**Subsea pipeline inspection ROV**

**Who and why**
- Inspection contractors must find corrosion in live 12 inch lines without stopping flow. They need a tethered work-class vehicle with two seven-function arms and an ultrasonic collar that closes round the pipe.
- Volume: 12 a year. Build cost aim: under €1.5 million.

**The job**
- Depth 1,000 m, seawater, IP68.
- Pipe 323.9 mm outside, 12.7 mm wall, with 250 mm free beneath it.
- Screen 100 m of pipe each way from one grip, and read wall thickness at the grip.
- Each arm lifts 68 kg at 1.6 m from its base, and holds tools by 19 mm bar handles (ISO 13628-8).
- Hold station in a 1 knot current.
- If power or link fails, let go of the pipe and float up.

**Ship and tether**
- Supply: 3,000 V three-phase, 800 Hz, 80 kW.
- Tether: 28 mm, neutrally buoyant, bent no tighter than 150 mm radius. It ends at a weight that has no winch, so the vehicle carries its own length and works 40 m out.
- Hoisted by a two-leg sling, legs leaning up to 20°, at 3 g.

**Limits**
- 3.3 m long without arms and collar, 2.2 m wide, 3.8 m high.
- 3,000 kg in air.

**The maker**
- A subsea equipment builder with its own fabrication, machining, finishing, electronics and test shops. Regular suppliers cover castings, forgings, mouldings, composites, extrusions, hydraulics and electrical machines.

The designer's answer:

**1. What the brief loads**

- Sea pressure at 1,000 m is 1,025 × 9.81 × 1,000 = 10.1 MPa.
- 68 kg at full stretch, 1.67 m from the shoulder pin, is 1.1 kN·m. The arm's own weight adds about 0.65 kN·m in air, so the shoulder must hold 1.8 kN·m.
- A 1 knot current on 7.0 m² of side, taken as solid (2.95 × 1.7 m of body, 1.2 × 1.4 m of tower and 2.0 × 0.15 m of runner), pushes with 1.1 kN at a drag coefficient of 1.2.
- My mass budget is 2,480 kg. I size the hoist for 8% growth, 2,680 kg: at 3 g each of two eyes takes 39 kN, or 42 kN along a leg leaning 20°.

**2. Float above, weight below, reel on top**

Pump, transformers and bottles stand on a deck 280 mm above the skid soles. The floats begin at 1,280 mm, so lift sits above weight and the vehicle stays upright. The four main floats hold 554.5 kg of foam at 0.38 g/cm³. That is 1.46 m³, with a net lift of 0.94 t.

The tether reel stands in a tower over the floats. Astern, its 520 mm flanges would stretch the 2.95 m body to 3.47 m, over the limit. Thrusters stay inside the outline, because a 338 mm duct outboard on each side would make it 2.5 m wide.

The canister hangs 120 mm below the skids. Set down on these, 2.48 t would land on the canister and tilt, so a runner 150 mm deep is welded under each skid. Foam fills both runners: they weigh 29.0 kg and displace 30.8 kg of seawater, so no trim lead has to come off for them. The centre line of the Doppler log's outer beam, at 30°, passes the starboard one by 21 mm (845 − 660 − 285 × tan 30°); the beam's spread has still to be added, and the log moved inboard if it touches.

**3. Lifting past the tower, not through it**

Two M30 rods run from eye nuts on the tower's crown down to 60 × 90 mm beams between the lift frames, so nearly all of the hoisting load bypasses the tower's posts. A beam sees 39.4 kN × 180 × 630 / 810 = 5.5 kN·m. At its rod hole that is 141 MPa, against about 240 MPa yield for 6061-T6. The eyes are rated 44 kN at any angle.

**4. Seven thrusters without shaft seals**

Four level thrusters stand at 45°, so all four help in surge, sway and heading; three upright ones control heave and trim. Holding 1 knot takes 1.1 kN / (4 × 0.707) = 0.39 kN from each level one, ideally under 1 kW of its 11 kW.

An oil-filled hub motor needs a rotary seal against the sea. I choose rim drive: a potted stator, and a magnet ring round the propeller that runs in phenolic rings wetted by seawater.

**5. Arms moved by cylinders**

Electric joints would each need a large reducer, a brake and a pressure-balanced case. A 63 mm cylinder at 207 bar pushes 64.5 kN, and its lock valve is the brake.

| Joint | Needs | Has |
|---|---|---|
| Shoulder, level | 1.8 kN·m | 64.5 kN × 79 mm = 5.1 kN·m |
| Shoulder, top of swing | under 1.8 kN·m | 64.5 kN × 39 mm = 2.5 kN·m |
| Elbow, weakest end | 0.9 kN·m | 51.8 kN × 39 mm = 2.0 kN·m |
| Wrist pitch, weakest end | 0.3 kN·m | 26.4 kN × 32 mm = 0.84 kN·m |
| Forearm roll | 0.35 kN·m | 1.1 kN·m rated |

Shoulder and elbow turn on 30 mm pins in phenolic bushes. The azimuth, which bears the shoulder's whole moment, has a 45 mm pin. Each upper arm is two 20 mm plates joined by two dowelled blocks, since open plates would twist. Both roll joints run on paired taper roller bearings round a hollow shaft that passes the hoses.

**6. A collar that ignores the vehicle's drift**

A collar bolted to the bow would pass every movement of the vehicle into the pipe. Mine is a separate tool, held by a 19 mm bar handle whose stem is a 12 mm wire rope.

Two jaws hang from a bridge and open 32° each. They close on a hard stop, and pins latch them. Five plain bars meet the pipe first, and leave 2 mm of play round it once the collar is centred. Then eight cylinders each press four probe bars with 800 N, or up to 50 N for each of 16 transducers. The 32 bars stand 32 mm apart round the pipe on average. Eight of them also carry six thickness probes each.

Springs withdraw probes and latches when power fails, and an accumulator opens the jaws.

**7. Dry only where it must be**

Two bottles hold inverters in air. Their 220 mm tubes see 79 MPa at the 190 mm seal bore (2 × 10.06 × 110² / (110² − 95²)). Two more hold the collar's valves in oil, 0.3 bar above the sea, so the valves see only 207 bar at any depth. Each inverter's 750 W passes through a cold plate clamped to the tube's wall.

**8. Sharing 80 kW**

Seven thrusters at 11 kW and an 18 kW pump could ask for 95 kW. The two transformers could give 75 kW at 600 V DC and 3 kW at 26 V, but that would leave only 2 kW of the supply for losses. The control therefore caps the 600 V load at 71 kW, which leaves 6 kW. The pump has priority and the thrusters share the rest.

**9. Processes for twelve a year**

The cost aim rules out casting and forging tools for the structure.

- **Frame:** 6061 plate, mostly 12 and 20 mm, laser-cut and welded to sawn box section. Folded pieces are 5052, which bends better.
- **Arms and housings:** 6061, milled, turned or cut by laser. Arms and bottles are hard anodised; thruster housings and canister are painted. Shafts, links and fingers are 316, and most pins of the arms' joints and cylinders Nitronic 50.
- **Floats:** rotomoulded HDPE skins poured full of foam. The moulds are cheap, and the skin takes the knocks. Wells are drafted 2° both ways from the parting.
- **Nozzles:** 168 a year, all alike, injection-moulded in PA6-GF30. This is the tool hardest to justify.
- **Propellers:** printed in PA12, since seven blades inside a ring would need a complex mould.
- **Bought:** cylinders, valves, pump, ring motors, transformers, cameras and connectors. Developing them for 12 vehicles would break the cost aim.

**10. Tether, cables and hoses**

Three layers of 14 turns on a 300 mm core hold 50 m; three turns always stay on. A level wind moves 28 mm a turn. Bellmouth and fairlead flare on a 150 mm radius. Two cables and four hoses hang free to the collar.

**Making and assembly**

1. Weld the frame, then ream the deck for the arms' fitted bolts.
2. Pour the runners full of foam, then fit pump, transformers, reservoir, trim lead, bottles, pods and valve packs.
3. Bolt on the thrusters, and lower the floats over the upright ones.
4. Add guard, tower, reel and lift rods, then the canister and cameras.
5. Build each arm on the bench and bolt it to the deck.
6. Build the collar from the bridge down; tighten its latch lugs with the jaws shut on their stops.
7. Run cables and hoses, fill and bleed, then correct the trim.

**Service**

- Each bottle lifts over the side rail and comes out sideways with its feet, once the foam under the deck, the fence beside it, its deck screws, plugs, hoses and any earth strap are off.
- Each arm leaves once its four bolts, its hoses and its sensor leads are off.

**Check against the brief**

The model doesn't yet have the wider reel barrel, the fuller bellmouth and the stronger grip pins required below, nor the stand for the ship's deck.

- **Depth and IP68:** to be tested.
- **Pipe and space beneath:** met; the plain bars close to 328 mm round the 323.9 mm pipe, and the jaws' swing needs 174 mm of the 250 mm (511 − 175 − 162).
- **100 m screening:** to be tested.
- **Wall thickness:** to be tested. The probes cover two of eight sectors, a quarter of the pipe's girth. The buyer has yet to say whether that is enough; if not, the other six need thickness probes too.
- **Arm:** to be tested. The torques above hold 68 kg at 1.80 m. At the bottom of the swing the shoulder's cylinder then pushes 1.47 kN·m / 48 mm = 30.6 kN, which bends its 20 mm lever pin to about 180 MPa (30.6 kN × 37 mm / 8 / 785 mm³), close to annealed 316's 205 MPa. A stall at full pressure takes that pin to about 380 MPa, and the 30 mm pins, with the load taken at mid-plate, to 347 MPa (32.3 kN × 28.5 mm / 2,651 mm³). The cylinders' 25 mm anchor pins then see 537 MPa (32.3 kN × 25.5 mm / 1,534 mm³) and the wrist cylinder's 20 mm one 473 MPa (16.5 kN × 22.5 mm / 785 mm³). All these pins are therefore of high-strength Nitronic 50, which yields at 725 MPa. The grip stalls each time it holds a bar, and its own pins are still of 316: the 12 mm crank pins then see about 486 MPa (15 kN × 44 mm / 8 / 170 mm³), and the 10 mm link pins more. Before release these too must become high-strength Nitronic 50, and the grip's port relief must be set so that none of them yields. Each joint and the grip must pass a stall test before release.
- **19 mm handles:** missed as drawn. The jaws open from 0 to 100 mm and so take the bar, but squeezing it overloads the grip's pins until they are changed as above.
- **1 knot:** to be tested with tether and collar out, whose drag the 1.1 kN omits.
- **Release and floating up:** to be tested; I estimate 27 kg of spare buoyancy. The 200 kg of growth would outweigh this even with the 42 kg of trim lead off, so foam must be added to match it. A 68 kg load in a locked hand outweighs the 27 kg too, and with the lead off would leave next to nothing to spare, so it needs its own float.
- **Supply:** to be tested. Full thrust and full pump together are not available, and the cap of 74 kW on the transformers' output (71 + 3) leaves 6 kW for losses, which have to be measured.
- **Tether:** length met, 46 m usable for 40 m out. Bend radius missed at the bellmouth and inside the drum. At 40 m the taut tether leans at least 60° (sin⁻¹ 40/46), but the bellmouth's flare ends at 55° in a lip of 10 mm radius; it must run on to 90°. On the drum the working length bends on 150 mm, but the fixed end dives in on 125 mm and turns toward its splice box on about 90 mm. Before release the barrel must grow until this end too bends on 150 mm; its size has to be laid out, and wider flanges will take room in the tower.
- **Size:** met; 2.95 m long, or 3.14 m with the upper cameras panned sideways (limit 3.3 m), 1.92 m wide over the collar's hoses (2.2 m), 3.38 m high on its runners (3.23 + 0.15; limit 3.8 m).
- **Mass:** to be weighed; 2,480 kg budget, 2,680 kg with growth.
- **Hoist:** to be tested. Eyes and beams hold up to 2,800 kg, beyond which the leaning legs exceed the eyes' rating; the lift frames and their welds have to be worked out at welded 6061's yield, about half the plate's, and then need a proof lift.
- **Cost:** not costed; quotes and shop hours have to be summed against the €1.5 million. Bought units, welded plate and rotomoulded skins serve it.
- **Setting down:** the runners keep the canister 30 mm off the ship's deck. A vehicle that comes up dead still needs a stand, over 1.10 m high, because its locked arm holds the collar that far below the runners (0.92 m to the pipe's axis + 0.33 m − 0.15 m). A stand of 1.2 m, which bears on the runners and leaves the bow free, has to be supplied with each vehicle. It suits the arm as drawn: one locked with its shoulder 5° lower takes up the 0.1 m to spare (1.2 m × sin 5°). The collar's drop must therefore be measured before the vehicle is set down, and the stand packed up to suit.

design.py (build123d, millimetres) builds the pieces and their assembly, and ends with product, the parts list, where each made piece names the folder of its shop programs. Its other words: bodies: what moves as one, the first standing still; joins: how the copies of a body hold; joints: a tree, each at 0 in the pose drawn; stops: copies that meet at the end of a range; loops: pins that close a linkage; cables: drawn only; order: each copy with the way it comes from, and how far; show: about six seconds of the product at work; stands: false if it is held, hung or bolted down; mounted: what a wall, door or bench holds; yearly: how many are made in a year; spec: the ratings, loads, sizes and flows of such a product; drives: what moves each axis; tools: tool points with their payload; balances: it walks, flies, swims or balances. Part 1 of 6:

FILE: design.py
"""Work-class subsea vehicle with two seven-function arms and an ultrasonic pipe collar."""
import math
from contextlib import contextmanager
from functools import cache

from build123d import *


X, Y, Z = Vector(1, 0, 0), Vector(0, 1, 0), Vector(0, 0, 1)
SIDES = (1, -1)  # port, starboard
PITCH = {3: 0.5, 4: 0.7, 5: 0.8, 6: 1, 8: 1.25, 10: 1.5, 12: 1.75, 16: 2, 20: 2.5, 24: 3, 30: 3.5}
PORT_PITCH = 1.5  # connectors, fittings and relief valves have metric fine threads
CLEAR = {3: 3.4, 4: 4.5, 5: 5.5, 6: 6.6, 8: 9, 10: 11, 12: 13.5, 16: 17.5, 30: 33}
HEAD = {3: 5.5, 4: 7, 5: 8.5, 6: 10, 8: 13, 10: 16, 12: 18, 16: 24}
LEAD, MOUTH = 0.8, 0.5  # lead-in chamfers of turned ends, and of reamed and bored holes


def polar(r, angle, about=(0, 0)):
    return about[0] + r * math.cos(math.radians(angle)), about[1] + r * math.sin(math.radians(angle))


def ring(r, count, first=0, about=(0, 0)):
    return [polar(r, first + 360 * k / count, about) for k in range(count)]


def corners(a, b, about=(0, 0)):
    return [(about[0] + i * a, about[1] + j * b) for i in SIDES for j in SIDES]


def mirrored(half):
    """A whole outline from its right half, listed from bottom to top."""
    return [*half, *((-p[0], *p[1:]) for p in reversed(half))]


def inwards(angle):
    return Vector(*polar(-1, angle))


def swung(point, angle, about=(0, 0)):
    return polar(math.hypot(*point), math.degrees(math.atan2(point[1], point[0])) + angle, about)


# ---- Frame: x to port, y aft from the skids' front ends, z up from their soles
HALF = 900
SKID_W, SKID_H, SKID_WALL, SKID_L = 90, 60, 5, 2180
RUNNER, RUNNER_X, RUNNER_Y = (50, 150, 2000), 870, 90  # under each skid, far enough out to clear the Doppler log's beams
PLATE, THICK = 12, 20  # the two usual plates
LADDER_X, LADDER_TOP, RIB_W = 835, 250, 54
STATIONS = [55 + 510 * k for k in range(5)]
DECK_Z, DECK_T, DECK_HALF, DECK_Y = 280, 15, 812, (10, 2220)
STRINGER_W, STRINGER_WALL, STRINGER_Y = 100, 5, (-30, DECK_Y[1])
RAIL_H, RAIL_Y = 80, (400, 2200)
BEAM_W, BEAM_H, BEAM_WALL, BEAM_L, BEAM_MITRE = 100, 90, 6, 1560, 25
LIFT_Y = (650, 1480)
BEAM_Y = (60, *LIFT_Y, 2170)
FLOAT_Z = 1280
ROOF_Z, ROOF_Y = FLOAT_Z - PLATE, (0, DECK_Y[1])
POST_T, POST_SLOT_DEPTH = 40, 12
FRONT_POST = [(-25, DECK_Z), (430, DECK_Z), (430, 820, 120), (295, 960, 200), (295, 1180, 110), (420, 1245), (420, ROOF_Z), (0, ROOF_Z),
              (135, 960, 900), (135, 330, 90), (-25, 295)]
FRONT_SLOTS = [(245, 560, 480, 40), (372, 580, 420, 30)]  # y, z, length, width
REAR_POST = [(2075, DECK_Z), (2220, DECK_Z), (2220, ROOF_Z), (1900, ROOF_Z), (1900, 1245), (2075, 1215, 130), (2075, 810, 110), (1900, 780), (1900, 730), (2075, 730, 25)]
REAR_SLOTS = [(2155, 530, 320, 36)]
HEADER_H, HEADER_Y = 70, (60, 2170)
LIFT_KNEE, LIFT_TOP = (620, 860), (440, ROOF_Z)
LIFT_INNER = [(470, DECK_Z), (470, 810, 150), (300, 1135, 60)]
LIFT_FLANGE = (370, 150)
STAND_Y, STAND_X, STAND_W, STAND_L, STAND_TOP, STAND_LEG = (320, 2040), 650, 420, 320, 780, 55
TIE_HOLE, TIE_EDGE, TIE_PITCH = 8, 14, 100
BOW_LUG, BOW_LUG_X, BOW_LUG_EYE = (70, 80), 350, 22  # a tool skid is pinned to these
TRAY_T, TRAY_R, TRAY_Y = 6, 10, (30, 690)
TRAY_Z = DECK_Z - DECK_T - BEAM_H
TRAY_PATH = [(-430, TRAY_Z - 3), (-380, 35), (380, 35), (430, TRAY_Z - 3)]
PAD = (500, 160, 50)
FENCE_D, FENCE_Y, FENCE_H, FENCE_R = 20, (560, 1410), 335, 40
PILLAR_D, PILLAR_H = 60, 420
PILLARS = [(0, 700), (360, 1430), (-360, 1430)]
# The vehicle is hoisted by two eyes on the tower's crown, whose rods pass tower and float to two beams between the lift frames.
# At 3 g each takes 39 kN, and 42 kN from a sling whose legs lean 20 degrees; the rings lie in the sling's plane
LIFT_BEAM, LIFT_ROD, LIFT_ROD_L, LIFT_ROD_END, LIFT_ROD_AT = (60, 90), 30, 2040, 64, (110, 270)
LIFT_NUT, LIFT_WASHER, EYE_THREAD = (46, 25.6), (56, 31, 4), 30

# ---- Floats: rotomoulded skins round syntactic foam, in four modules with seams between them
SKIN, FLOAT_EDGE, FLOAT_SHOULDER, FLOAT_GAP = 5, 16, 70, 6
NOSE_HALF, FLOAT_PARTING, WELL_DRAFT = HALF - 5, 80, 2
FLOAT_SEAM_X, FLOAT_SEAM_Y = 250, 185
FOAM_SHRINK = 1  # the foam draws back from the skin as it cures
# Thread, outside, length: the ribbed inserts go in through the skin, and a jig with the frame's holes keeps them there while the foam is poured
FLOAT_INSERT, COLLAR_INSERT = (12, 24, 52), (8, 16, 42)
FLOAT_SIDE = [(FLOAT_SEAM_Y, FLOAT_Z), (2290, FLOAT_Z), (2290, 1470, 110), (2050, 1580, 700), (1350, 1690, 3000), (FLOAT_SEAM_Y, 1690)]
NOSE_END = FLOAT_SEAM_Y - FLOAT_GAP
NOSE_SIDE = [(NOSE_END, FLOAT_Z), (NOSE_END, 1690), (0, 1690, 900), (-430, 1610, 60), (-430, 1480, 60), (-60, FLOAT_Z, 200)]
NOSE_CORNER = (640, -110)  # the nose's corners are cut back from this x at the front to this y at the side
FLOAT_BOLTS = {"side": [(x, y) for x in (330, 810) for y in (560, 1780)], "middle": corners(150, 610, (0, 990)), "nose": [(s * 500, 115) for s in SIDES]}
WELL_R, WELL_NOTCH, PILLAR_WELL, ROD_WELL, FILL_D = 180, (150, 310), 84, 50, 25
TETHER_WELL = (0, 1090)

# ---- Guard
GUARD_T, GUARD_R, GUARD_Y, GUARD_KNEE, GUARD_SWEEP = 10, 20, -640, 600, 30
GUARD_TOP, GUARD_LOW, GUARD_END_LOW = 1770, 1545, 1490
GUARD_SHIM = 2.5  # the guard goes on with this play a side, which shims then fill
GUARD_HALF = HALF + GUARD_SHIM
GUARD_END = (GUARD_HALF, GUARD_Y + (GUARD_HALF - GUARD_KNEE) * math.tan(math.radians(GUARD_SWEEP)))
GUARD_PATH = [(-GUARD_END[0], GUARD_END[1]), (-GUARD_KNEE, GUARD_Y), (GUARD_KNEE, GUARD_Y), GUARD_END]
CHEEK = [(-472, GUARD_END_LOW), (0, FLOAT_Z), (35, 1200), (FLOAT_SEAM_Y, 1200), (FLOAT_SEAM_Y, 1640), (-60, 1705), (-472, GUARD_TOP)]
CHEEK_WINDOW = [(-400, 1520, 12), (-45, 1365, 12), (-45, 1635, 12), (-400, 1700, 12)]
CHEEK_BOLTS, CHEEK_FLOAT_BOLTS = [(80, 1232), (150, 1232)], [(70, 1345), (70, 1565)]
LAMP_AT, SONAR_AT, BEACON_AT, UPPER_CAMERA_AT = (570, -560), (-330, -540), (-835, -425), (0, -552)

# ---- Rim-driven thruster: axis z, foot toward -y
DUCT_R, DUCT_L, DUCT_THROAT, MOTOR_L, MOTOR_BORE = 169, 330, 118, 84, 296
FOOT_W, FOOT_DROP, FOOT_BOLT, DUCT_PCD = 100, 205, 28, 317
MOTOR_LEAD, PLUG_WAY, KEYHOLE = 18, 64, 88  # the stator's lead slides into slots through the foot and its seat, and its plug passes a hole of this size
RING_T, RING_GROOVES, RING_GROOVE = 10, 12, (7, 2)  # the bearing rings' flanges, and the width and depth of their water grooves
RING_BOLTS, NOZZLE_BOLTS, NOZZLE_Z = ring(DUCT_PCD / 2, 4, 45), ring(DUCT_PCD / 2, 3, 90), MOTOR_L / 2 + RING_T
NOZZLE_CREST = 136.5
NOZZLE_WALL, NOZZLE_RIBS, NOZZLE_RIB_Z, PROPELLER_L = 4, 6, 12, 54  # each nozzle is poured full of foam, which runs over its ribs
STATOR_L, STATOR_BORE, ROTOR_D, ROTOR_BORE, ROTOR_FLOAT, BLADES = 70, 272, 269, 244, 0.2, 7
JOURNAL_PLAY = 0.4  # a water film, with room for the ring to swell and to shrink in the cold
THRUSTER_X = 600
LIFTERS = [(560, 1060), (-560, 1060), (0, 1960)]  # upright thrusters in wells of the float
LIFTER_Z, LIFTER_LEAD = 1370, 274
STERN_WINDOW = (*LIFTERS[2], 340, 300)  # the stern thruster's jet passes between the transformers and through the deck

# ---- Tower and tether reel: origin in the middle of its base plate, the open bay along +x. It bears the tether's pull.
# The tether is the vehicle's leash to a depressor weight at the end of the ship's armoured umbilical, which gives the depth and is left out with its winch
TOWER_AT, TOWER_BAY, TOWER_R, TOWER_H = TETHER_WELL, -127, 555, 1380
TOWER_POST, POST_WALL, TOWER_SOCKET, SOCKET_BORE, SOCKET_L, HOOP_T = 50.8, 3, 63, 52, 110, 6
SOCKET_R = TOWER_R + (SOCKET_BORE - TOWER_POST) / 2  # each socket slips over its post, and is drawn against it for welding
MESH_T, MESH_PITCH, MESH_BAR, MESH_BAYS, MESH_SPAN = 3, 88, 12, (60, 120, 180, 240), 59.6
MESH_TIERS, MESH_GRID, MESH_JOINT = 3, (6, 4), 1
MESH_R, MESH_H = TOWER_R - TOWER_POST / 2, (TOWER_H - 2 * SOCKET_L - (MESH_TIERS + 1) * MESH_JOINT - 1) / MESH_TIERS
REEL_X, REEL_Z, REEL_W, REEL_CORE, REEL_WALL, REEL_FLANGE, WOUND_D = 310, 870, 400, 300, 5, 520, 452
TETHER_D, REEL_BUSH = 28, (90, 95)
WIND_AT, WIND_GUIDE, WIND_CARRIAGE, WIND_TRAVEL = (-170, 1040), (-40, 1040), 80, (REEL_W - TETHER_D) / 2  # the level wind's rail and fairlead in x and z
HANGER_Y, REEL_HUB_PCD, REEL_DRIVE_PCD, REEL_DRIVE_T = 230, 70, 136, 14
WIND_MOTOR_L = 130  # with its servo drive
CROWN_D, CROWN_BORE, BELLMOUTH_PCD, BELLMOUTH_T = 660, 170, 216, 10
# Bellmouth and fairlead bend the tether no tighter than the drum does. Between them it leans 43 degrees at most, and 47 toward the bare drum: both flare further, to rolled lips
THROAT_R, THROAT_Z, FLARE_R, FLARE, TOP_FLARE, LIP_R = 18, -60, 150, 50, 55, 8
# The tether dives through a slot in the barrel, on this radius, to a clamp on one flange, and ends in a junction on the other. Three turns always stay on the drum
DIVE_R, DIVE_Z, DIVE_SLOT, DIVE_ANGLE = 125, 26, (188, 36), -37.5
DIVE_X = (REEL_CORE + TETHER_D) / 2 - DIVE_R
ANCHOR_X, ANCHOR, DRUM_JUNCTION = DIVE_X - DIVE_R, (70, 44, 50), (150, 64, 80, 20)
ANCHOR_BOLTS = [(ANCHOR_X + s * 24, 0) for s in SIDES]
HAND_HOLE, HAND_HOLE_Y, REEL_EYE = (170, 76), 90, 40  # hands reach in by these, and the drum floods and drains by them
ROD_HOLES = [(s * LIFT_ROD_AT[0], s * LIFT_ROD_AT[1]) for s in SIDES]
LIFT_RODS = [swung(spot, TOWER_BAY, TOWER_AT) for spot in ROD_HOLES]
BREAKOUT, BREAKOUT_X = (220, 360, 290), 300

# ---- Pressure bottles and control pods, for a working depth of 1000 m: axis z. The two port bottles hold the inverters in air.
# The two starboard ones hold the collar's valves in oil, which a compensator keeps 0.3 bar above the sea
BOTTLE_D, BOTTLE_BORE, BOTTLE_L, POD_L, BOTTLE_PCD = 220, 188, 680, 250, 205
CAP_D, CAP_T, CAP_SPIGOT, CORD, GLAND_DEPTH, GLAND_W = 236, 25, 20, 3.5, 2.8, 4.8
SEAL_BORE, SEAL_LAND, SEAL_ROOT = 190, 25, 184.4  # the bored ends of the tubes, and the bottom of the caps' grooves
SEAL_LEAD = (1.2, 4)  # the lead-in's mouth is wider than the O-ring
BOTTLE_X, BOTTLE_Y, BOTTLE_Z, BOTTLE_FOOT_X, BOTTLE_FOOT_BOLT = 780, (820, 1240), 435, (160, 370), 60
BOTTLE_PORTS, BOTTLE_PORT = ring(58, 3, 90), 24
BOTTLE_PLUGS, VALVE_BLOCK_L = {1: "Bottle connector", -1: "Bulkhead fitting"}, 260
# An inverter stands on a cold plate, which a wedge lock presses on the tube's wall: its 750 W take about 17 K to reach the sea
INVERTER, INVERTER_Y, INVERTER_FOOT, COLD_PLATE, GAP_PAD, WEDGE_LOCK = (110, 130, 360), -55, 8, (144, 400), 0.5, (20, 300)
INVERTER_BOLTS, WEDGE_BOLTS = corners(35, COLD_PLATE[1] / 2 - 10), (-135, 135)
COLD_PLATE_R, INVERTER_TOP, CAP_BOLTS = BOTTLE_BORE / 2 - GAP_PAD, INVERTER_Y + INVERTER[1], [(s * 72, 12) for s in SIDES]
SMALL_PORT = (0, -64)  # for the relief valve in the outer cap, and for the bus in the inner one
POD_AT, POD_BOLTS = (545, 770), corners(40, 40)
POD_PORTS = [*ring(78, 12, 15), *ring(40, 6)]
MULTIPLEXER, MULTIPLEXER_RISE = (96, 96, 70), 40  # it stands over the driver board
DRIVER_BOARD, PULSER_BOARD, BOARD_T, BOARD_EDGE, STANDOFF_L = (124, 124), (160, 110), 1.6, 5, 10
# Micro-Fit 3.0 sockets, at their first pins: supply and link from the middle of a board's upper edge, the others from its centre
SUPPLY_SOCKET, LINK_SOCKET, SOCKET_H = (-42, -12), (44, -12), 9
COIL_SOCKETS, PROBE_SOCKETS, SELECT_SOCKET = [(x, -48) for x in (-46.5, -20.5, 9.5, 35.5)], [(-42, -42), (30, -42)], (-6, -42)

# ---- Units on the deck and under the roof: middle, and half the spacing of their bolts
PUMP_AT, PUMP_BOLTS = (0, 1660), (200, 135)
TRANSFORMER, TRANSFORMER_AT, TRANSFORMER_BOLTS = (246, 330, 440), [(s * 305, 2010) for s in SIDES], (55, 183)
RESERVOIR_AT, RESERVOIR_PCD = (200, 517), 364
VALVE_PACK_AT, VALVE_PACK_BOLTS, VALVE_PACK_PLUGS = (805, 1070), (0, 402), [(-50, y, z) for y, z in [*corners(22, 22, (-120, -160)), (-54, -160)]]
COMPENSATOR_AT, COMPENSATOR, COMPENSATOR_BOLT = (-270, 1440), (120, 240), 85
LOG_AT, ATTITUDE_AT, ACCUMULATOR_AT, ACCUMULATOR, UNIT_BOLT = (-620, 1680), (-450, 1680), (-265, 1030), (110, 190), 35
ANODES, ANODE_BOLT = [(s * 720, y) for s in SIDES for y in (470, 1640, 1980)], 80
# Lead under the deck takes up the spare buoyancy and levels the vehicle; it is taken off for a payload
TRIM, TRIM_BOLT, TRIM_AT = (120, 200, 52), 60, [(240, 1960), (370, 1960), (500, 1850)]
BELLY, BELLY_AT, BELLY_SEAT = (780, 720, 180), (0, sum(LIFT_Y) / 2), 85  # a block of foam between the middle cross beams
BELLY_BOLTS = corners(265, 310, BELLY_AT)
DECK_EARTHS, TOWER_EARTH = [(-300, 1790), (265, 1030)], (130, -250)
HEADER_WINDOW, LINER = (160, 8, 90, 22), 2

# ---- Pan and tilt unit: z away from its mounting face, looking along -y
PAN_BOLTS, TILT_Z, TILT_HALF, TRAY_SHEET, CAMERA_X, CAMERA_D, CAMERA_RISE = (88, 42), 265, 77, 5, 172, 100, 55
CAMERA_TRAY_PATH = [(TILT_HALF, TILT_Z - 32), (TILT_HALF, TILT_Z + 85), (300, TILT_Z + 85)]
LOWER_CAMERA_AT = (0, 90)

# ---- Electronics canister: z up from the underside of its lid
# It hangs below the skids, whose runners keep it off the ship's deck
CAN_AT, CAN_D, CAN_BORE, CAN_L, CAN_LID_D, CAN_END_T = (0, -290), 324, 272, 440, 366, 25
CAN_PCD, CAN_HANG_PCD, CAN_SEAL_D, CAN_SPIGOT, CAN_CROWN = 308, 346, 285, 18, (280, 10, 6)
CAN_MOUTH, CAN_LAND, CAN_LEAD = 274.6, 22, 1.2  # each end has two seals, one in this bore and one on the face, both finished in circles
CAN_ROOT, CAN_EDGE = CAN_MOUTH - 2 * GLAND_DEPTH, 2
CAN_BRACKET_T, CAN_BRACKET_BOLTS = 15, corners(200, 50, LOWER_CAMERA_AT)
CAN_Z = DECK_Z + PAD[2] + CAN_BRACKET_T
CAN_PORTS = [(-88, 5), (-48, 55), (12, 75), (70, 70), (95, 10)]  # two collar cables, the supply, two capped relief and test ports
RACK_T, RACK_W, RACK_BOLTS = 4, 200, [(-50, -60), (50, -60)]
RACK_PATH = [(-80, -CAN_SPIGOT), (-10, -CAN_SPIGOT), (-10, -420)]
RACK_BOARDS, RACK_CONVERTER = (-110, -235), -360

# ---- Arm. Links lie along x, their pins along z; base and turret have z up
ARM_AT = (630, 10)
SHOULDER, UPPER_ARM, ELBOW_RISE, FOREARM, WRIST_DROP = 130, 680, 150, 558, 50
RANGE = {"azimuth": (-60, 60), "shoulder": (-30, 90), "elbow": (-135, -15), "forearm roll": (-135, 135), "wrist pitch": (-75, 45)}
POSE = {"starboard": {"azimuth": 0, "shoulder": 5, "elbow": -44, "forearm roll": 0, "wrist pitch": -51, "wrist roll": 90},
        "port": {"azimuth": 0, "shoulder": 12, "elbow": -124, "forearm roll": 0, "wrist pitch": 22, "wrist roll": 0}}
INNER, FORK = 105, 110  # width of the inner member of every hinge, and the gap of the fork that it turns in
PIN, BUSH_D, BUSH_FLANGE, BUSH_LIP, RAM_PIN, ANCHOR_PIN = 30, 36, 48, 2.3, 20, 25
AZIMUTH_PIN, AZIMUTH_BUSH, LONG_BUSH = 45, (52, 64), 32  # the azimuth bears the shoulder's whole moment: its pin, its bushes' outside and flange
TIGHT = {10: 9.98, 12: 11.97, 16: 15.97, 20: 19.96}  # the holes that m6 dowels are pressed into
EASY = {10: 10.05, 16: 16.05}  # and those that they slide into
KEEPER_T, KEEPER_REACH = 5, 8
LEVER_PIN_L, WRIST_LEVER_PIN_L, JAW_PIN_L, LINK_PIN_L, CRANK_PIN_L = 100, 55, 160, 80, 70
LEVER, WRIST_LEVER, CLEVIS, EYE_R = 85, 65, 38, 23
ARM_Z = DECK_Z + THICK + FORK / 2
AZIMUTH_ANCHOR, AZIMUTH_LEVER = (-375, LEVER), (0, LEVER)
SHOULDER_ANCHOR, SHOULDER_LEVER = (375, -20), polar(LEVER, -60)
ELBOW_ANCHOR, ELBOW_LEVER = (305, 56), polar(LEVER, 160)
WRIST_ANCHOR, WRIST_PIN, WRIST_LEVER_AT = (268, 0), (FOREARM, -WRIST_DROP), polar(WRIST_LEVER, 102)
BASE_BLOCK, BASE_BLOCK_AT, BASE_EYE, BASE_EYE_BOLT = (170, 90), (-210, -45), (-200, 38), 22
BASE_BOLTS = corners(60, 22, BASE_BLOCK_AT)
# Fitted bolts to DIN 609 bear the plates' twist in shear, 44 kN at most: shank, length, thread; their holes are reamed in one jig
FIT_BOLT, FIT_HOLE, FIT_WASHER = (17, 200, 32), 17.05, (30, 17, 3)
ARM_POCKET_DEPTH, FOREARM_POCKET_DEPTH = 6, 4
# Two dowelled blocks close the upper arm against twist, one over the shoulder's cylinder and one under the elbow's: middle and slope
ARM_SPACERS, SPACER, SPACER_DOWEL, SPACER_BOLT = [((188, 44), 5), ((514, -22), 0)], (176, 40), 70, 44
SPACER_DOWELS, SPACER_BOLTS = ([polar(s * reach, slope, middle) for middle, slope in ARM_SPACERS for s in SIDES] for reach in (SPACER_DOWEL, SPACER_BOLT))
ARM_POCKETS = [[(62, -26), (130, -40), (142, 16), (62, 26)], [(146, -44), (225, -46), (240, 10), (160, 10)], [(241, -46), (322, -46), (338, 10), (257, 10)],
               [(412, -42), (478, -40), (502, 42), (402, 42)], [(548, -36), (612, -33), (622, 42), (522, 42)]]
COVER_T, COVER_R, COVER_X, COVER_Y, COVER_HEM = 3, 4, (345, 598), (104, 136), 52
COVER_BOLTS, COVER_TAIL = [(400, 66), (560, 66)], (115, 15)  # its tail runs on toward the shoulder, with a shallow hem
ELBOW_D, ELBOW_X, ELBOW_ROOM, ELBOW_FLAT, ELBOW_PCD, ELBOW_CAP_T = 170, (-70, 150), 110, 78, 140, 20
ELBOW_EYES, ELBOW_CLIPS, ELBOW_CLIP_Z = (-97, -31), (0, 30, 60, 120, 150, 180), -160  # threads for lifting eyes along the housing's top, and for hose clips round it
FLANGE_HOLES = range(15, 360, 30)  # for a pin spanner, which holds the forearm's shaft while its nut is set
KNUCKLE_BOLTS, KNUCKLE_SEAT = corners(17.5, 18, (107.5, 0)), 30
KNUCKLE_DOWELS = (50, 128)  # they align the elbow's housing and bear its twist
ROLL_FLANGE_T, ROOT_PCD, FOREARM_T, FOREARM_WEB_T, FOREARM_WEB_L = 24, 144, 15, 6, 250
FOREARM_X = ELBOW_X[1] + 2 + ROLL_FLANGE_T + FOREARM_T
WRIST_D, WRIST_X, WRIST_ROOM, WRIST_BLOCK_X, WRIST_LUG = 140, (80, 240), 104, 50, (15, 29)
WRIST_BOLTS = corners(47, 39)
YOKE_BOLTS, YOKE_DOWELS = ([(65, WRIST_DROP + s * y) for s in SIDES] for y in (10.5, 31))
YOKE_DOWEL, DOWEL, CAP_DOWELS, ROOT_DOWELS = (16, 35), (10, 24), ring(68, 2), ring(ROOT_PCD / 2, 2, 20)  # they carry the torque; the root's lie clear of its welds
DRIVE_BOLTS, DRIVE_KEYS, DRIVE_PEG, SPIGOT = ring(38, 2, 90), ring(38, 4, 45), 19, 4
CONDUIT, WRIST_PORT, GRIP_CONDUIT = 32, 30, 18  # the hoses' ways through the elbow, into the wrist and on to the grip cylinder
VANE_PORTS, VANE_PORT = ring(38, 2), 20  # the cap's openings for the actuator's two hoses, and for its drain and lead
HEXAGON, HEXAGON_L = 48, 24  # the forearm shaft's end, which takes the actuator's torque
CONDUIT_SEAL, HEXAGON_SEAL = (21, 2), (37, 2)
# Both roll joints, z from the housing's mouth: taper roller bearings 32912, a nut that two screws lock where it is set, seal 70 x 90 x 10.
# The actuator's drain keeps the room between its O-rings and the seal full of oil, just above the sea's pressure
SHAFT_D, CONE_D, CUP_D, CONE_W, CUP_W, SEAL = 60, 73, 85, 17, 14, (70, 90, 10)
RIB_Z, RIB_D, SHAFT_END, NUT_W = (-59, -29), 76, -90, 13
CONE_SEAT, CUP_SEAT = SHAFT_D + 0.02, CUP_D - 0.02  # m5 and N7
# Gripper: x along the hand from the wrist pin, jaws opening along y
PALM_X, PALM_D, PALM_T, PALM_BOLTS, FINGER_W = 252, 116, 10, corners(28, 38), 44
LINK, LINK_T, LINK_R, LINK_PIN, LINK_GAP, CRANK, CRANK_PIN, CRANK_ANGLE = 68, 12, 11, 10, 0.5, 20, 12, -102
INNER_PIVOT, OUTER_STEP, GRIP_SHUT, GRIP_STROKE = (296, 33), (-8, 24), -10, 100
JAW_FACE = INNER_PIVOT[1] + LINK * math.sin(math.radians(GRIP_SHUT))
GRIP_BORE, GRIP_DEPTH, GRIP_X, JAW_L = 52, 64, 427, 90
GRIP_NOSE, GRIP_THREAD, PALM_BORE = 34, (12, 16), 36
FINGER_BUSH = (12, 20)  # outside and length: two line each pin hole of fingers and palm
SHOE, CROSSHEAD_WEB, CROSSHEAD_HALF = (18, 17), 4.2, 23  # each crank pin turns in a bronze shoe that slides in the crosshead

# ---- Collar: x along the pipe, origin on its axis; angles run from the top toward +y
PIPE_D, PIPE_WALL, PIPE_SPAN = 323.9, 12.7, (-2000, 3200)
BAR_L, BAR_W, BAR_R, BAR_BOLT, BAR_LEAD, PROBE_POCKET = 280, 24, (165, 194), 122, 102, (222, 16, 12)
SECTORS, BAR_ANGLES = 8, (-14.25, -5.5, 5.5, 14.25)
# Five plain bars between the sectors seat the collar on the pipe; the withdrawn probes lie 10 behind them
CENTRING_R, CENTRING_T, CENTRING_BOLT, CENTRING_SEAT, SADDLE_RAIL, SADDLE_BOLT = 164, 16, 14, 219, (44, 30), 11
CARRIER_L, CARRIER_R, FEED, FEED_SPARE, FEED_BOLT = 264, 204, 12, 4, 30  # the spare stroke follows a small or oval pipe
FEED_HALF, FEED_W, FEED_R, FEED_BOLTS = 70, 44, (218, 256), [(s * 11, 238) for s in SIDES]
CHEEK_R, BRIDGE_GAP, HINGE_BUSH = (220, 264), 14, (23, 11.5, 30, 1.5)  # the bush: outside, length, flange
HINGE, HINGE_PIN, JAW_EYE, JAW_ANCHOR, JAW_PIN, JAW_OPEN = (175, 175), 20, (175, 275), (0, 300), 16, 32
BRIDGE_X = FEED_HALF + BRIDGE_GAP
BRIDGE_Z, BRIDGE_HALF, BRIDGE_TOP_HALF, BRIDGE_TOP_BOLT, BRIDGE_HOSE, BRIDGE_LINE = 333, 100, 150, 70, (82, 272), (34, 270)
LATCH_AT, LATCH_STROKE, LATCH_PIN, LUG_SHIM = (32, -241), 20, 12, 1.6
# The jaws shut on a hard stop: a dowel in each rear cheek seats in a 90 degree vee of the lug, which sets the hole before the latch pin both ways
STOP_AT, VEE_AIM, VEE_HALF, VEE_ROOT, FORK_HALF = (56, -236), 7, 15.5, 3.2, 19
COLLAR_FLOAT_L, COLLAR_SKIN, COLLAR_EDGE, COLLAR_SEAT = 280, 4, 12, 284
COLLAR_RAILS, COLLAR_RAIL, COLLAR_RAIL_R, COLLAR_RAIL_BOLT = (90, 135), (30, 50), 248, 35
COLLAR_FLOAT = [(100, -330, 14), (205, -312, 60), (355, -150, 300), (355, 110, 300), (302, 250, 60), (252, 305, 20), (183, 305, 14), (228, 255, 20),
                (COLLAR_SEAT, 70, 90), (COLLAR_SEAT, -COLLAR_SEAT * math.tan(math.pi / 8), 200), (132, 132 - COLLAR_SEAT * math.sqrt(2), 30), (92, -274, 14)]
HANDLE_D, HANDLE_BEND, HANDLE_NECK, STEM_FLANGE, STEM_PCD, STEM_L, BOOT = 19, 24, 630, (84, 10), 64, 140, (42, 105)
# Under its boot the stem is a wire rope between two swaged sockets, which gives way as the vehicle drifts: head, barrel, rope
STEM_HEAD, STEM_BARREL, ROPE_D = (36, 8), (22, 40), 12
HANDLE_KEY, HANDLE_KEY_Z = (29, 12), 25  # the key lies in the notches of both fingers
HANDLE_PATH = [(HANDLE_D / 2, BRIDGE_Z + PLATE + STEM_L - HANDLE_NECK), (HANDLE_D / 2, -122), (64, -62), (5, 0), (50, 92)]  # from its neck
JUNCTION, JUNCTION_Z, JUNCTION_BOLT, JUNCTION_PORT = (170, 80, 66), 300, 45, 38
JUNCTION_LID_BOLTS = [*corners(77, 33), *corners(26, 33), (-77, 0), (77, 0)]
MANIFOLD_D, HOSE_PORTS, HOSE_END_L = 56, (-60, -20, 20, 60), 125
# Each hose feeds a gallery of the manifold, with outlets of its own on both sides: some face the bridge, the others down
OUTLET_BAR, OUTLET_Y, OUTLETS, LOW_OUTLETS = (184, 16, 20), -30, {"shut": BRIDGE_LINE[0], "open": 74, "probes": 86}, {"latches": 44, "probes": 60}

# Cylinders: outside, bore, rod, pins at tail and nose, radius of the eyes, barrel length, end of the bore, piston's end and length, spans of the eyes
ARM_RAM = dict(rod=28, anchor=ANCHOR_PIN, pin=RAM_PIN, eye=22, barrel=260, room=(30, 225), reach=262, piston=30, tail=(-54.5, 54.5), nose=(-18.5, 18.5))
RAMS = {"swing": dict(ARM_RAM, od=62, bore=50), "lift": dict(ARM_RAM, od=73, bore=63),
        "wrist": dict(od=54, bore=45, rod=20, anchor=RAM_PIN, pin=RAM_PIN, eye=17, barrel=200, room=(24, 173), reach=204, piston=24, tail=(-37, 37), nose=(-14.5, 14.5)),
        "jaw": dict(od=34, bore=25, rod=16, anchor=HINGE_PIN, pin=JAW_PIN, eye=15, barrel=108, room=(21, 87), reach=106, piston=14, tail=(-41.8, 41.8), nose=(-111.5, 27.5))}
JAW_RAM_X, JAW_PORTS = 42, {"shut": 30, "open": 80}  # a jaw's cylinder has 2 mm of stroke to spare when the jaw is on its stop, and a port at each end
# The eyes of the arms' cylinders are lined with composite bushes: bore and length, and which of them the tail and the nose take
EYE_BUSHES, EYE_WALL = {"Anchor bush": (ANCHOR_PIN, 30), "Rod bush": (RAM_PIN, 37), "Wrist bush": (RAM_PIN, 29)}, 1.5
LINED = {"swing": ("Anchor bush", "Rod bush"), "lift": ("Anchor bush", "Rod bush"), "wrist": ("Wrist bush", "Wrist bush")}


# ---- Features that many pieces share
BASE = (Align.CENTER, Align.CENTER, Align.MIN)


def outline(points):
    """A closed outline through (x, y) or (x, y, corner radius)."""
    if sum(a[0] * b[1] - b[0] * a[1] for a, b in zip(points, [*points[1:], points[0]])) < 0:
        points = points[::-1]
    with BuildSketch() as s:
        Polygon(*[p[:2] for p in points], align=None)
        for p in points:
            if len(p) > 2 and p[2]:
                fillet(s.vertices().sort_by_distance((p[0], p[1], 0))[0], p[2])
    return s.sketch


def lever(bosses):
    """The outline that runs anticlockwise round bosses (x, y, radius); a negative radius is a hollow, none a sharp corner."""
    bosses = [(*b, 0)[:3] for b in bosses]
    pairs = list(zip(bosses, [*bosses[1:], bosses[0]]))
    sides = [math.degrees(math.atan2(b[1] - a[1], b[0] - a[0]) + math.asin((a[2] - b[2]) / math.dist(a[:2], b[:2]))) - 90 for a, b in pairs]
    with BuildSketch() as s:
        with BuildLine():
            for k, (a, b) in enumerate(pairs):
                turn = (sides[k] - sides[k - 1]) % 360 - 360 * (a[2] < 0)
                if a[2]:
                    ThreePointArc(*(polar(a[2], sides[k - 1] + turn * f, a) for f in (0, 0.5, 1)))
                Line(polar(a[2], sides[k], a), polar(b[2], sides[k], b))
        make_face()
    return s.sketch


def beside(path, by, closed=False):
    """The path moved to its left, with each corner's turn in degrees."""
    heading = lambda a, b: math.degrees(math.atan2(b[1] - a[1], b[0] - a[0]))
    ways = [heading(a, b) for a, b in zip(path, [*path[1:], path[0]])]
    pairs = zip([ways[-1], *ways], ways) if closed else zip([ways[0], *ways[:-1]], [*ways[:-1], ways[-2]])
    turns = [(a, (b - a + 180) % 360 - 180) for a, b in pairs]
    return [(*polar(by / math.cos(math.radians(t / 2)), a + t / 2 + 90, p), t) for p, (a, t) in zip(path, turns)]


def inset(points, by):
    """An anticlockwise outline moved inward, its corner radii following."""
    return [(x, y, p[2] - math.copysign(by, t) if len(p) > 2 else 0) for p, (x, y, t) in zip(points, beside(points, by, True))]


def folded(path, t, r):
    """The section of a sheet that lies left of the path (right, if t is negative), bent to the inside radius r."""
    near, far = ([(x, y, turn and r + abs(t) * (turn * t * side > 0)) for x, y, turn in beside(path, by)] for by, side in ((0, 1), (t, -1)))
    return outline(near + far[::-1])


def holes(points, d, depth, along=Z):
    with Locations([Plane(Vector(p), z_dir=along).location for p in points]):
        Cylinder(d / 2, depth, align=BASE, mode=Mode.SUBTRACT)


def seats(points, d, depth, along=Z, both=False):
    """Reamed or bored holes, chamfered at their far end, where the pin goes in, or at both."""
    holes(points, d, depth, along)
    for shift, way in [(depth, -along), (0, along)][:1 + both]:
        with Locations([Plane(Vector(p) + along * shift, z_dir=way).location for p in points]):
            Cone(d / 2 + MOUTH, d / 2, MOUTH, align=BASE, mode=Mode.SUBTRACT)


def tapped(points, m, depth, along=Z):
    """Blind threads, each with its core hole three pitches deeper."""
    holes(points, m, depth, along)
    holes(points, core_drill(m), depth + 3 * PITCH[m], along)


def core_drill(m):
    return round(m - PITCH[m] + 0.001, 1)


def level(points, z):
    return [(x, y, z) for x, y, *_ in points]


def windows(spots, radius, depth, z=0):
    """Rounded openings (x, y, length, width)."""
    with BuildSketch(Plane.XY.offset(z)) as s:
        for x, y, a, b in spots:
            with Locations((x, y)):
                RectangleRounded(a, b, radius)
    extrude(s.sketch, depth, mode=Mode.SUBTRACT)


def turned(profile):
    """Revolves (radius, z) or (radius, z, corner radius) about z."""
    revolve(Plane.XZ * outline(profile), Axis.Z)


def rod(d, start, length, along=Z, mode=Mode.ADD):
    with Locations(Plane(Vector(start), z_dir=along).location):
        Cylinder(d / 2, length, align=BASE, mode=mode)


def block(size, at=(0, 0, 0), radius=0):
    """A block that stands on the point, its upright edges rounded."""
    extrude(Pos(at) * outline([(i * size[0] / 2, j * size[1] / 2, radius) for i, j in ((-1, -1), (1, -1), (1, 1), (-1, 1))]), size[2])


def keeper_at(pin, d, angle=0):
    return polar(d / 2 + KEEPER_REACH, angle, pin)


def make_bar(w, h, length):
    with BuildPart() as p:
        block((w, h, length))
    return p.part


def make_tube(d, bore, length):
    with BuildPart() as p:
        rod(d, (0, 0, 0), length)
        holes([(0, 0)], bore, length)
    return p.part


# ---- Frame
def make_skid():
    with BuildPart() as p:
        with BuildSketch():
            Rectangle(SKID_W, SKID_H)
            Rectangle(SKID_W - 2 * SKID_WALL, SKID_H - 2 * SKID_WALL, mode=Mode.SUBTRACT)
        extrude(amount=SKID_L - 2 * SKID_WALL)
        holes([(-SKID_W / 2, 0, z) for z in (60, SKID_L - 70)], 12, SKID_WALL, X)  # flooding holes
    return p.part


def make_skid_cap():
    return make_bar(SKID_W, SKID_H, SKID_WALL)


def make_runner():
    wide, high, length = RUNNER
    with BuildPart() as p:
        with BuildSketch():
            Rectangle(wide, high)
            Rectangle(wide - 2 * SKID_WALL, high - 2 * SKID_WALL, mode=Mode.SUBTRACT)
        extrude(amount=length)
    return p.part


def make_runner_foam():
    return make_bar(RUNNER[0] - 2 * SKID_WALL, RUNNER[1] - 2 * SKID_WALL, RUNNER[2])


def make_ladder():
    with BuildPart() as p:
        extrude(outline([(30, SKID_H), (SKID_L - 40, SKID_H), (SKID_L, LADDER_TOP), (-20, LADDER_TOP)]), PLATE)
        windows([((a + b) / 2, (SKID_H + LADDER_TOP) / 2, b - a - 90, 150) for a, b in zip(STATIONS, STATIONS[1:])], 20, PLATE)
    return p.part


def make_ladder_rib():
    return make_bar(RIB_W, LADDER_TOP - SKID_H, PLATE)


def make_stringer():
    with BuildPart() as p:
        with BuildSketch():
            Rectangle(STRINGER_W, DECK_Z - LADDER_TOP)
            Rectangle(STRINGER_W - 2 * STRINGER_WALL, DECK_Z - LADDER_TOP - 2 * STRINGER_WALL, mode=Mode.SUBTRACT)
        extrude(amount=STRINGER_Y[1] - STRINGER_Y[0])
    return p.part


def make_side_rail():
    return make_bar(PLATE, RAIL_H, RAIL_Y[1] - RAIL_Y[0])


def make_cross_beam():
    lean = BEAM_H / 2 * math.tan(math.radians(BEAM_MITRE))
    with BuildPart() as p:
        extrude(Plane.YZ * outline([(s * BEAM_H / 2, e * (BEAM_L / 2 + s * lean)) for s, e in ((-1, -1), (1, -1), (1, 1), (-1, 1))]), BEAM_W / 2, both=True)
        Box(BEAM_W - 2 * BEAM_WALL, BEAM_H - 2 * BEAM_WALL, 2 * BEAM_L, mode=Mode.SUBTRACT)
    return p.part


def make_bow_lug():
    long, high = BOW_LUG
    with BuildPart() as p:
        extrude(outline([(0, -high / 2), (0, high / 2), (-long, high / 2, 20), (-long, -high / 2, 20)]), THICK)
        holes([(-long / 2, 0)], BOW_LUG_EYE, THICK)
    return p.part


def arm_bolts():
    return [(s * ARM_AT[0] + y, ARM_AT[1] - x) for s in SIDES for x, y in BASE_BOLTS]


def pair(at, step):
    return [(at[0] + s * step[0], at[1] + s * step[1]) for s in SIDES]


BOTTLE_BOLTS = [spot for x in BOTTLE_FOOT_X for y in BOTTLE_Y for spot in corners(x, BOTTLE_FOOT_BOLT, (0, y))]
TRIM_BOLTS = [spot for at in TRIM_AT for spot in pair(at, (0, TRIM_BOLT))]
FENCE_BOLTS = [(s * (DECK_HALF - 22), y) for s in SIDES for y in FENCE_Y]


def make_deck():
    with BuildPart() as p:
        block((2 * DECK_HALF, DECK_Y[1] - DECK_Y[0], DECK_T), (0, sum(DECK_Y) / 2, 0))
        windows([(0, 1065, 250, 660), STERN_WINDOW, *((s * 570, 1065, 340, 660) for s in SIDES), *((s * 560, 2040, 160, 140) for s in SIDES)], 50, DECK_T)
        holes(arm_bolts(), FIT_HOLE, DECK_T)
        holes([*BOTTLE_BOLTS, *FENCE_BOLTS], CLEAR[10], DECK_T)
        holes([spot for at in (LOG_AT, ATTITUDE_AT, ACCUMULATOR_AT) for spot in pair(at, (UNIT_BOLT, 0))], CLEAR[8], DECK_T)
        holes([LOG_AT], 40, DECK_T)
        holes([*corners(*PUMP_BOLTS, PUMP_AT), *(spot for at in TRANSFORMER_AT for spot in corners(*TRANSFORMER_BOLTS, at)), *ring(RESERVOIR_PCD / 2, 4, 45, RESERVOIR_AT),
               *(spot for at in ANODES for spot in pair(at, (0, ANODE_BOLT))), *TRIM_BOLTS], 10, DECK_T)
        holes([*DECK_EARTHS, *pair(COMPENSATOR_AT, (COMPENSATOR_BOLT, 0))], 8, DECK_T)
        holes(BELLY_BOLTS, 12, DECK_T)
    return p.part


def float_bolts():
    return [*((s * x, y) for s in SIDES for x, y in FLOAT_BOLTS["side"]), *FLOAT_BOLTS["middle"], *FLOAT_BOLTS["nose"]]


def make_roof():
    with BuildPart() as p:
        block((2 * HALF, ROOF_Y[1] - ROOF_Y[0], PLATE), (0, sum(ROOF_Y) / 2, 0))
        holes(LIFTERS, 2 * WELL_R - 10, PLATE)
        holes([(x, y - LIFTER_LEAD) for x, y in LIFTERS], PLUG_WAY, PLATE)
        windows([*((s * 540, y, 420, 280) for s in SIDES for y in (330, 2000)), (*TETHER_WELL, 400, 620), (0, 320, 220, 360),
                 *((s * x, y, a, b) for s in SIDES for x, y, a, b in ((610, 615, 280, 220), (590, 1650, 360, 280)))], 60, PLATE)
        holes(float_bolts(), CLEAR[12], PLATE)
        holes(PILLARS, CLEAR[16], PLATE)
        holes([(s * x, y) for s in SIDES for x, y in pair(VALVE_PACK_AT, VALVE_PACK_BOLTS)], 10, PLATE)
    return p.part


def post(shape, slots):
    extrude(outline(shape), POST_T)
    for z in (0, POST_T - POST_SLOT_DEPTH):
        with BuildSketch(Plane.XY.offset(z)) as s:
            for y, height, length, width in slots:
                with Locations((y, height)):
                    SlotOverall(length, width, rotation=90)
        extrude(s.sketch, POST_SLOT_DEPTH, mode=Mode.SUBTRACT)


def make_front_post():
    with BuildPart() as p:
        post(FRONT_POST, FRONT_SLOTS)
        holes(CHEEK_BOLTS, 12, POST_T)
    return p.part


def make_rear_post():
    with BuildPart() as p:
        post(REAR_POST, REAR_SLOTS)
    return p.part


def make_header():
    with BuildPart() as p:
        block((2 * (HALF - POST_T), HEADER_H, THICK))
        windows([(k * HEADER_WINDOW[0], *HEADER_WINDOW[1:]) for k in (-3, -1, 1, 3)], 10, THICK)
    return p.part


def make_window_liner():
    a, b = HEADER_WINDOW[2:]
    with BuildPart() as p:
        block((a - 0.1, b - 0.1, THICK), radius=10)
        block((a + 8, b + 8, LINER), (0, 0, THICK), 14)
        windows([(0, 0, a - 2 * LINER, b - 2 * LINER)], 8, THICK + LINER)
    return p.part


def make_lift_frame():
    with BuildPart() as p:
        legs = [(LIFT_KNEE[0], DECK_Z), LIFT_KNEE, LIFT_TOP]
        extrude(outline(mirrored([*reversed(LIFT_INNER), *legs])), THICK)
        holes([(s * POD_AT[0] + x, POD_AT[1] + y) for s in SIDES for x, y in POD_BOLTS], CLEAR[10], THICK)
    return p.part


def make_lift_flange():
    with BuildPart() as p:
        block((*LIFT_FLANGE, PLATE), radius=10)
        windows([(0, s * 42, 150, 26) for s in SIDES], 12, PLATE)
    return p.part


def make_lift_beam():
    """It has a hole for the rod of either side."""
    with BuildPart() as p:
        block((LIFT_BEAM[0], LIFT_Y[1] - LIFT_Y[0] - THICK, LIFT_BEAM[1]), (0, sum(LIFT_Y) / 2, 0))
        holes([(0, y) for _, y in LIFT_RODS], LIFT_ROD + 1, LIFT_BEAM[1])
    return p.part


def make_lift_rod():
    with BuildPart() as p:
        rod(LIFT_ROD, (0, 0, 0), LIFT_ROD_L)
    return p.part


def make_eye_nut():  # the sizes of DIN 582 M30
    with BuildPart() as p:
        with Locations(Plane.XZ.location * Pos(0, 55)):
            Torus(42, 12)
        rod(65, (0, 0, 0), EYE_THREAD)
        holes([(0, 0)], LIFT_ROD, EYE_THREAD + 1)
    return p.part


def make_portal():
    high = STAND_TOP - PLATE - DECK_Z
    with BuildPart() as p:
        extrude(outline(mirrored([(STAND_W / 2 - STAND_LEG, high - 50, 20), (STAND_W / 2 - STAND_LEG, 0), (STAND_W / 2, 0), (STAND_W / 2, high)])), THICK)
        holes([(s * (STAND_W / 2 - STAND_LEG + TIE_EDGE), k * TIE_PITCH) for s in SIDES for k in range(1, 5)], TIE_HOLE, THICK)
        holes([(k * TIE_PITCH, high - 50 + TIE_EDGE) for k in (-1, 0, 1)], TIE_HOLE, THICK)
    return p.part


def make_stand_top():
    with BuildPart() as p:
        block((STAND_W, STAND_L, PLATE))
        holes(ring(FOOT_BOLT * math.sqrt(2), 4, 0, (THRUSTER_X - STAND_X, 0)), CLEAR[10], PLATE)
        with BuildSketch():  # a keyhole: the plug goes down beside the thruster's foot, and the lead slides under it
            with Locations(Pos(THRUSTER_X - STAND_X, 0) * Rot(0, 0, 45)):
                SlotCenterPoint((KEYHOLE / 2, 0), (0, 0), MOTOR_LEAD)
                with Locations((KEYHOLE, 0)):
                    Circle(PLUG_WAY / 2)
        extrude(amount=PLATE, mode=Mode.SUBTRACT)
    return p.part


def make_lifter_bracket():
    with BuildPart() as p:
        extrude(outline(mirrored([(55, FLOAT_Z - LIFTER_Z), (55, 50, 12)])), THICK)
        holes(corners(FOOT_BOLT, FOOT_BOLT), CLEAR[10], THICK)
        with BuildSketch():  # open at the top, so that the thruster comes down with its lead
            SlotCenterPoint((0, FOOT_W / 2), (0, 0), MOTOR_LEAD + 4)
        extrude(amount=THICK, mode=Mode.SUBTRACT)
    return p.part


def make_keel_tray():
    with BuildPart() as p:
        extrude(folded(TRAY_PATH, TRAY_T, TRAY_R), TRAY_Y[1] - TRAY_Y[0])
    return p.part


def make_keel_end():
    with BuildPart() as p:
        extrude(outline(mirrored([(*TRAY_PATH[2], TRAY_R + TRAY_T), TRAY_PATH[3], (TRAY_PATH[3][0], TRAY_Z)])), TRAY_T)
    return p.part


def make_keel_foam():
    inside = [(x, y, TRAY_R if turn else 0) for x, y, turn in beside(TRAY_PATH, TRAY_T + 0.1)]
    with BuildPart() as p:
        extrude(outline(inside), TRAY_Y[1] - TRAY_Y[0] - 2 * FOAM_SHRINK)
    return p.part


def make_belly_foam():
    """Hangs from z = 0, with recesses for the screws' heads under the deck."""
    with BuildPart() as p:
        block(BELLY, (*BELLY_AT, -BELLY[2]), 20)
        holes(BELLY_BOLTS, CLEAR[12], BELLY[2], -Z)
        holes(level(BELLY_BOLTS, -BELLY_SEAT), 32, BELLY[2], -Z)
        holes([*BOTTLE_BOLTS, *pair(ACCUMULATOR_AT, (UNIT_BOLT, 0))], 24, 14, -Z)
    return p.part


def make_porch():
    with BuildPart() as p:
        block(PAD)
        tapped([(x, y - LOWER_CAMERA_AT[1], PAD[2]) for x, y in CAN_BRACKET_BOLTS], 12, 26, -Z)
    return p.part


def make_fence():
    span = (FENCE_Y[1] - FENCE_Y[0]) / 2
    with BuildPart() as p:
        with BuildLine() as path:
            FilletPolyline((-span, 0), (-span, FENCE_H), (span, FENCE_H), (span, 0), radius=FENCE_R)
        with BuildSketch(Plane((-span, 0, 0), z_dir=Y)):
            Circle(FENCE_D / 2)
        sweep(path=path.line)
        tapped([(s * span, 0) for s in SIDES], 10, 20, Y)
    return p.part


def make_pillar():
    with BuildPart() as p:
        rod(PILLAR_D, (0, 0, 0), PILLAR_H)
        tapped([(0, 0, 0)], 16, 38)
        tapped([(0, 0, PILLAR_H)], 16, 38, -Z)
    return p.part


# ---- Floats. Each form is the outside (wall 0) or the room that the foam fills
def thruster_well(wall):
    w, reach = WELL_NOTCH[0] / 2 + wall, WELL_NOTCH[1] + wall
    with BuildSketch() as s:
        Circle(WELL_R + wall)
        with Locations((0, -reach / 2)):
            RectangleRounded(2 * w, reach, 20 + wall)
        fillet([v for v in s.vertices() if abs(abs(v.X) - w) < 0.01 and abs(math.hypot(v.X, v.Y) - WELL_R - wall) < 0.01], 40 - wall)
    return s.sketch


def wells(spots, wall, d=None):
    """Round wells, or a thruster's: narrowest at the mould's parting, and drafted from there both ways."""
    for reach, turn in ((FLOAT_PARTING + 1, 0), (PILLAR_H - FLOAT_PARTING, 180)):
        flare = reach * math.tan(math.radians(WELL_DRAFT))
        with BuildPart(mode=Mode.PRIVATE) as core:
            if d:
                Cone(d / 2 + wall + flare, d / 2 + wall, reach, align=BASE)
            else:
                extrude(thruster_well(wall + flare), reach, taper=WELL_DRAFT)
        with Locations([Pos(*spot, FLOAT_Z + FLOAT_PARTING) * Rot(0, turn, 0) * Pos(0, 0, -reach) for spot in spots]):
            add(core.part, mode=Mode.SUBTRACT)


def creases(part):
    """Edges at which two faces meet at an angle."""
    faces = part.faces()
    meeting = {}
    for face in faces:
        for edge in face.edges():
            meeting.setdefault(edge, []).append(face)
    return [e for e, f in meeting.items() if len(f) == 2 and f[0].normal_at(e @ 0.5).dot(f[1].normal_at(e @ 0.5)) < 0.99]

@cache
def float_form(module, wall):
    x0, x1 = {"port": (FLOAT_SEAM_X + FLOAT_GAP, HALF), "middle": (-FLOAT_SEAM_X, FLOAT_SEAM_X), "nose": (-NOSE_HALF, NOSE_HALF)}[module]
    with BuildPart() as p:
        extrude(Plane.YZ.offset(x0 + wall) * outline(inset(NOSE_SIDE if module == "nose" else FLOAT_SIDE, wall)), x1 - x0 - 2 * wall)
        if module == "nose":
            plan = mirrored([(NOSE_CORNER[0], NOSE_SIDE[3][0] - 30, 300), (NOSE_HALF + 1, NOSE_CORNER[1], 300), (NOSE_HALF + 1, 400)])
            extrude(outline(inset(plan, wall)), 2 * FLOAT_Z, mode=Mode.INTERSECT)
        if module == "port":
            fillet(p.faces().sort_by(Axis.X)[-1].edges().sort_by(Axis.Z)[-1], FLOAT_SHOULDER - wall)
            wells(LIFTERS[:1], wall)
            wells(PILLARS[1:2], wall, PILLAR_WELL)
        if module == "middle":
            wells(LIFTERS[2:], wall)
            wells([PILLARS[0], TETHER_WELL], wall, PILLAR_WELL)
            wells(LIFT_RODS, wall, ROD_WELL)
        fillet(creases(p.part), FLOAT_EDGE - wall)
    return p.part


def float_inserts(module):
    """Where screws enter the module: the point on its skin, and the way in."""
    found = [(Vector(x, y, FLOAT_Z), Z) for x, y in FLOAT_BOLTS["side" if module == "port" else module]]
    return found + [(Vector(s * NOSE_HALF, y, z), -s * X) for s in SIDES for y, z in CHEEK_FLOAT_BOLTS if module == "nose"]


FILL_AT = {"port": (590, 1650), "middle": (0, 1500), "nose": (0, 90)}  # the foam is poured through this hole


def float_skin(module):
    add(float_form(module, 0))
    add(float_form(module, SKIN), mode=Mode.SUBTRACT)
    for at, way in float_inserts(module):
        holes([at], FLOAT_INSERT[1], SKIN + 1, way)
    holes(level([FILL_AT[module]], FLOAT_Z), FILL_D, SKIN + 1)


def insert_form(d, length):
    r, waist = d / 2, d * 0.38
    with BuildPart(mode=Mode.PRIVATE) as p:
        turned([(0, 0), (r, 0), *(spot for z in (length - 30, length - 14) for spot in ((r, z), (waist, z), (waist, z + 8), (r, z + 8))), (r, length), (0, length)])
    return p.part


def make_insert(m, d, length):
    with BuildPart() as p:
        add(insert_form(d, length))
        holes([(0, 0)], m, length - 8)
    return p.part


def insert_rooms(spots, size):
    form = insert_form(*size[1:])
    with Locations([Plane(at, z_dir=way).location for at, way in spots]):
        add(form, mode=Mode.SUBTRACT)


def float_core(module):
    add(float_form(module, SKIN + FOAM_SHRINK))
    insert_rooms(float_inserts(module), FLOAT_INSERT)


def make_port_float():
    with BuildPart() as p:
        float_skin("port")
    return p.part


def make_starboard_float():
    with BuildPart() as p:
        float_skin("port")
        mirror(about=Plane.YZ, mode=Mode.REPLACE)
    return p.part


def make_middle_float():
    with BuildPart() as p:
        float_skin("middle")
    return p.part


def make_nose_float():
    with BuildPart() as p:
        float_skin("nose")
    return p.part


def make_foam(module, flip=False):
    with BuildPart() as p:
        float_core(module)
        if flip:
            mirror(about=Plane.YZ, mode=Mode.REPLACE)
    return p.part


# ---- Guard
def make_guard():
    wing = math.dist(GUARD_PATH[2], GUARD_PATH[3])
    with BuildPart() as p:
        extrude(Pos(0, 0, GUARD_END_LOW) * folded(GUARD_PATH, GUARD_T, GUARD_R), GUARD_TOP - GUARD_END_LOW)
        with Locations((0, GUARD_Y, GUARD_END_LOW)):
            Box(2 * GUARD_KNEE + 50, 100, GUARD_LOW - GUARD_END_LOW, align=BASE, mode=Mode.SUBTRACT)
        for s in SIDES:
            front = Plane((0, GUARD_Y, 0), x_dir=s * X, z_dir=-s * Y)
            extrude(front * outline([(70, 1605, 12), (510, 1605, 12), (510, 1708, 12), (70, 1708, 12)]), 2 * GUARD_T, both=True, mode=Mode.SUBTRACT)
            way = Vector(*polar(1, 90 - s * (90 - GUARD_SWEEP)), 0)
            face = Plane((s * GUARD_KNEE, GUARD_Y, 0), x_dir=way, z_dir=way.cross(Z))
            extrude(face * outline([(70, 1595, 12), (wing - 60, 1565, 12), (wing - 60, 1708, 12), (70, 1708, 12)]), 2 * GUARD_T, both=True, mode=Mode.SUBTRACT)
            extrude(face * outline([(15, GUARD_END_LOW), (wing, GUARD_END_LOW), (45, GUARD_LOW), (15, GUARD_LOW)]), 2 * GUARD_T, both=True, mode=Mode.SUBTRACT)
    return p.part


def make_cheek():
    with BuildPart() as p:
        extrude(outline(CHEEK), PLATE)
        extrude(outline(CHEEK_WINDOW), PLATE, mode=Mode.SUBTRACT)
        holes([*CHEEK_BOLTS, *CHEEK_FLOAT_BOLTS], CLEAR[12], PLATE)
    return p.part


def shelf_bolts():
    return [spot for at in (LAMP_AT, (-LAMP_AT[0], LAMP_AT[1]), SONAR_AT) for spot in pair(at, (UNIT_BOLT - 10, 0))]


def make_guard_shelf():
    knee, end = beside(GUARD_PATH, GUARD_T)[2:]
    with BuildPart() as p:
        extrude(outline(mirrored([(*knee[:2], GUARD_R), end[:2], (GUARD_HALF, end[1] + 3), (GUARD_HALF, -370), (780, -370, 20), (600, -465, 60)])), PLATE)
        holes(corners(*PAN_BOLTS, UPPER_CAMERA_AT), 8, PLATE)
        holes([*shelf_bolts(), *pair(BEACON_AT, (20, 0))], CLEAR[8], PLATE)
    return p.part


# ---- Thruster
def make_thruster_housing():
    with BuildPart() as p:
        with BuildSketch(Plane.XY.offset(-MOTOR_L / 2)) as s:
            Circle(DUCT_R)
            Rectangle(FOOT_W, FOOT_DROP, align=(Align.CENTER, Align.MAX))
            fillet([v for v in s.vertices() if -DUCT_R < v.Y < -1], 14)
            Circle(MOTOR_BORE / 2, mode=Mode.SUBTRACT)
        extrude(amount=MOTOR_L)
        for s in SIDES:
            tapped(level(NOZZLE_BOLTS, s * MOTOR_L / 2), 8, 19, -s * Z)
            tapped(level(RING_BOLTS, s * MOTOR_L / 2), 6, 15, -s * Z)
        with Locations(Plane((0, 0, MOTOR_L / 2), z_dir=-Z).location):
            Cone(MOTOR_BORE / 2 + LEAD, MOTOR_BORE / 2, LEAD, align=BASE, mode=Mode.SUBTRACT)
        tapped([(x, -FOOT_DROP, z) for x, z in corners(FOOT_BOLT, FOOT_BOLT)], 10, 24, Y)
        with Locations((0, 0, -MOTOR_LEAD / 2)):
            Box(MOTOR_LEAD, FOOT_DROP, MOTOR_L, align=(Align.CENTER, Align.MAX, Align.MIN), mode=Mode.SUBTRACT)
    return p.part


def nozzle_section(wall):
    long, inner, outer = DUCT_L / 2 - NOZZLE_Z, DUCT_THROAT + wall, DUCT_R - wall
    with BuildSketch(Plane.XZ) as s:
        with BuildLine():
            Line((inner, 0), (outer, 0))
            out = TangentArc((outer, 0), (NOZZLE_CREST + 9.5 - wall, long - 7 - wall / 2), tangent=polar(1, 91))
            lip = TangentArc(out @ 1, (NOZZLE_CREST - 9.5 + wall, long - 10), tangent=out % 1)
            TangentArc((inner, 0), lip @ 1, tangent=polar(1, 89))
        make_face()
    return s.sketch
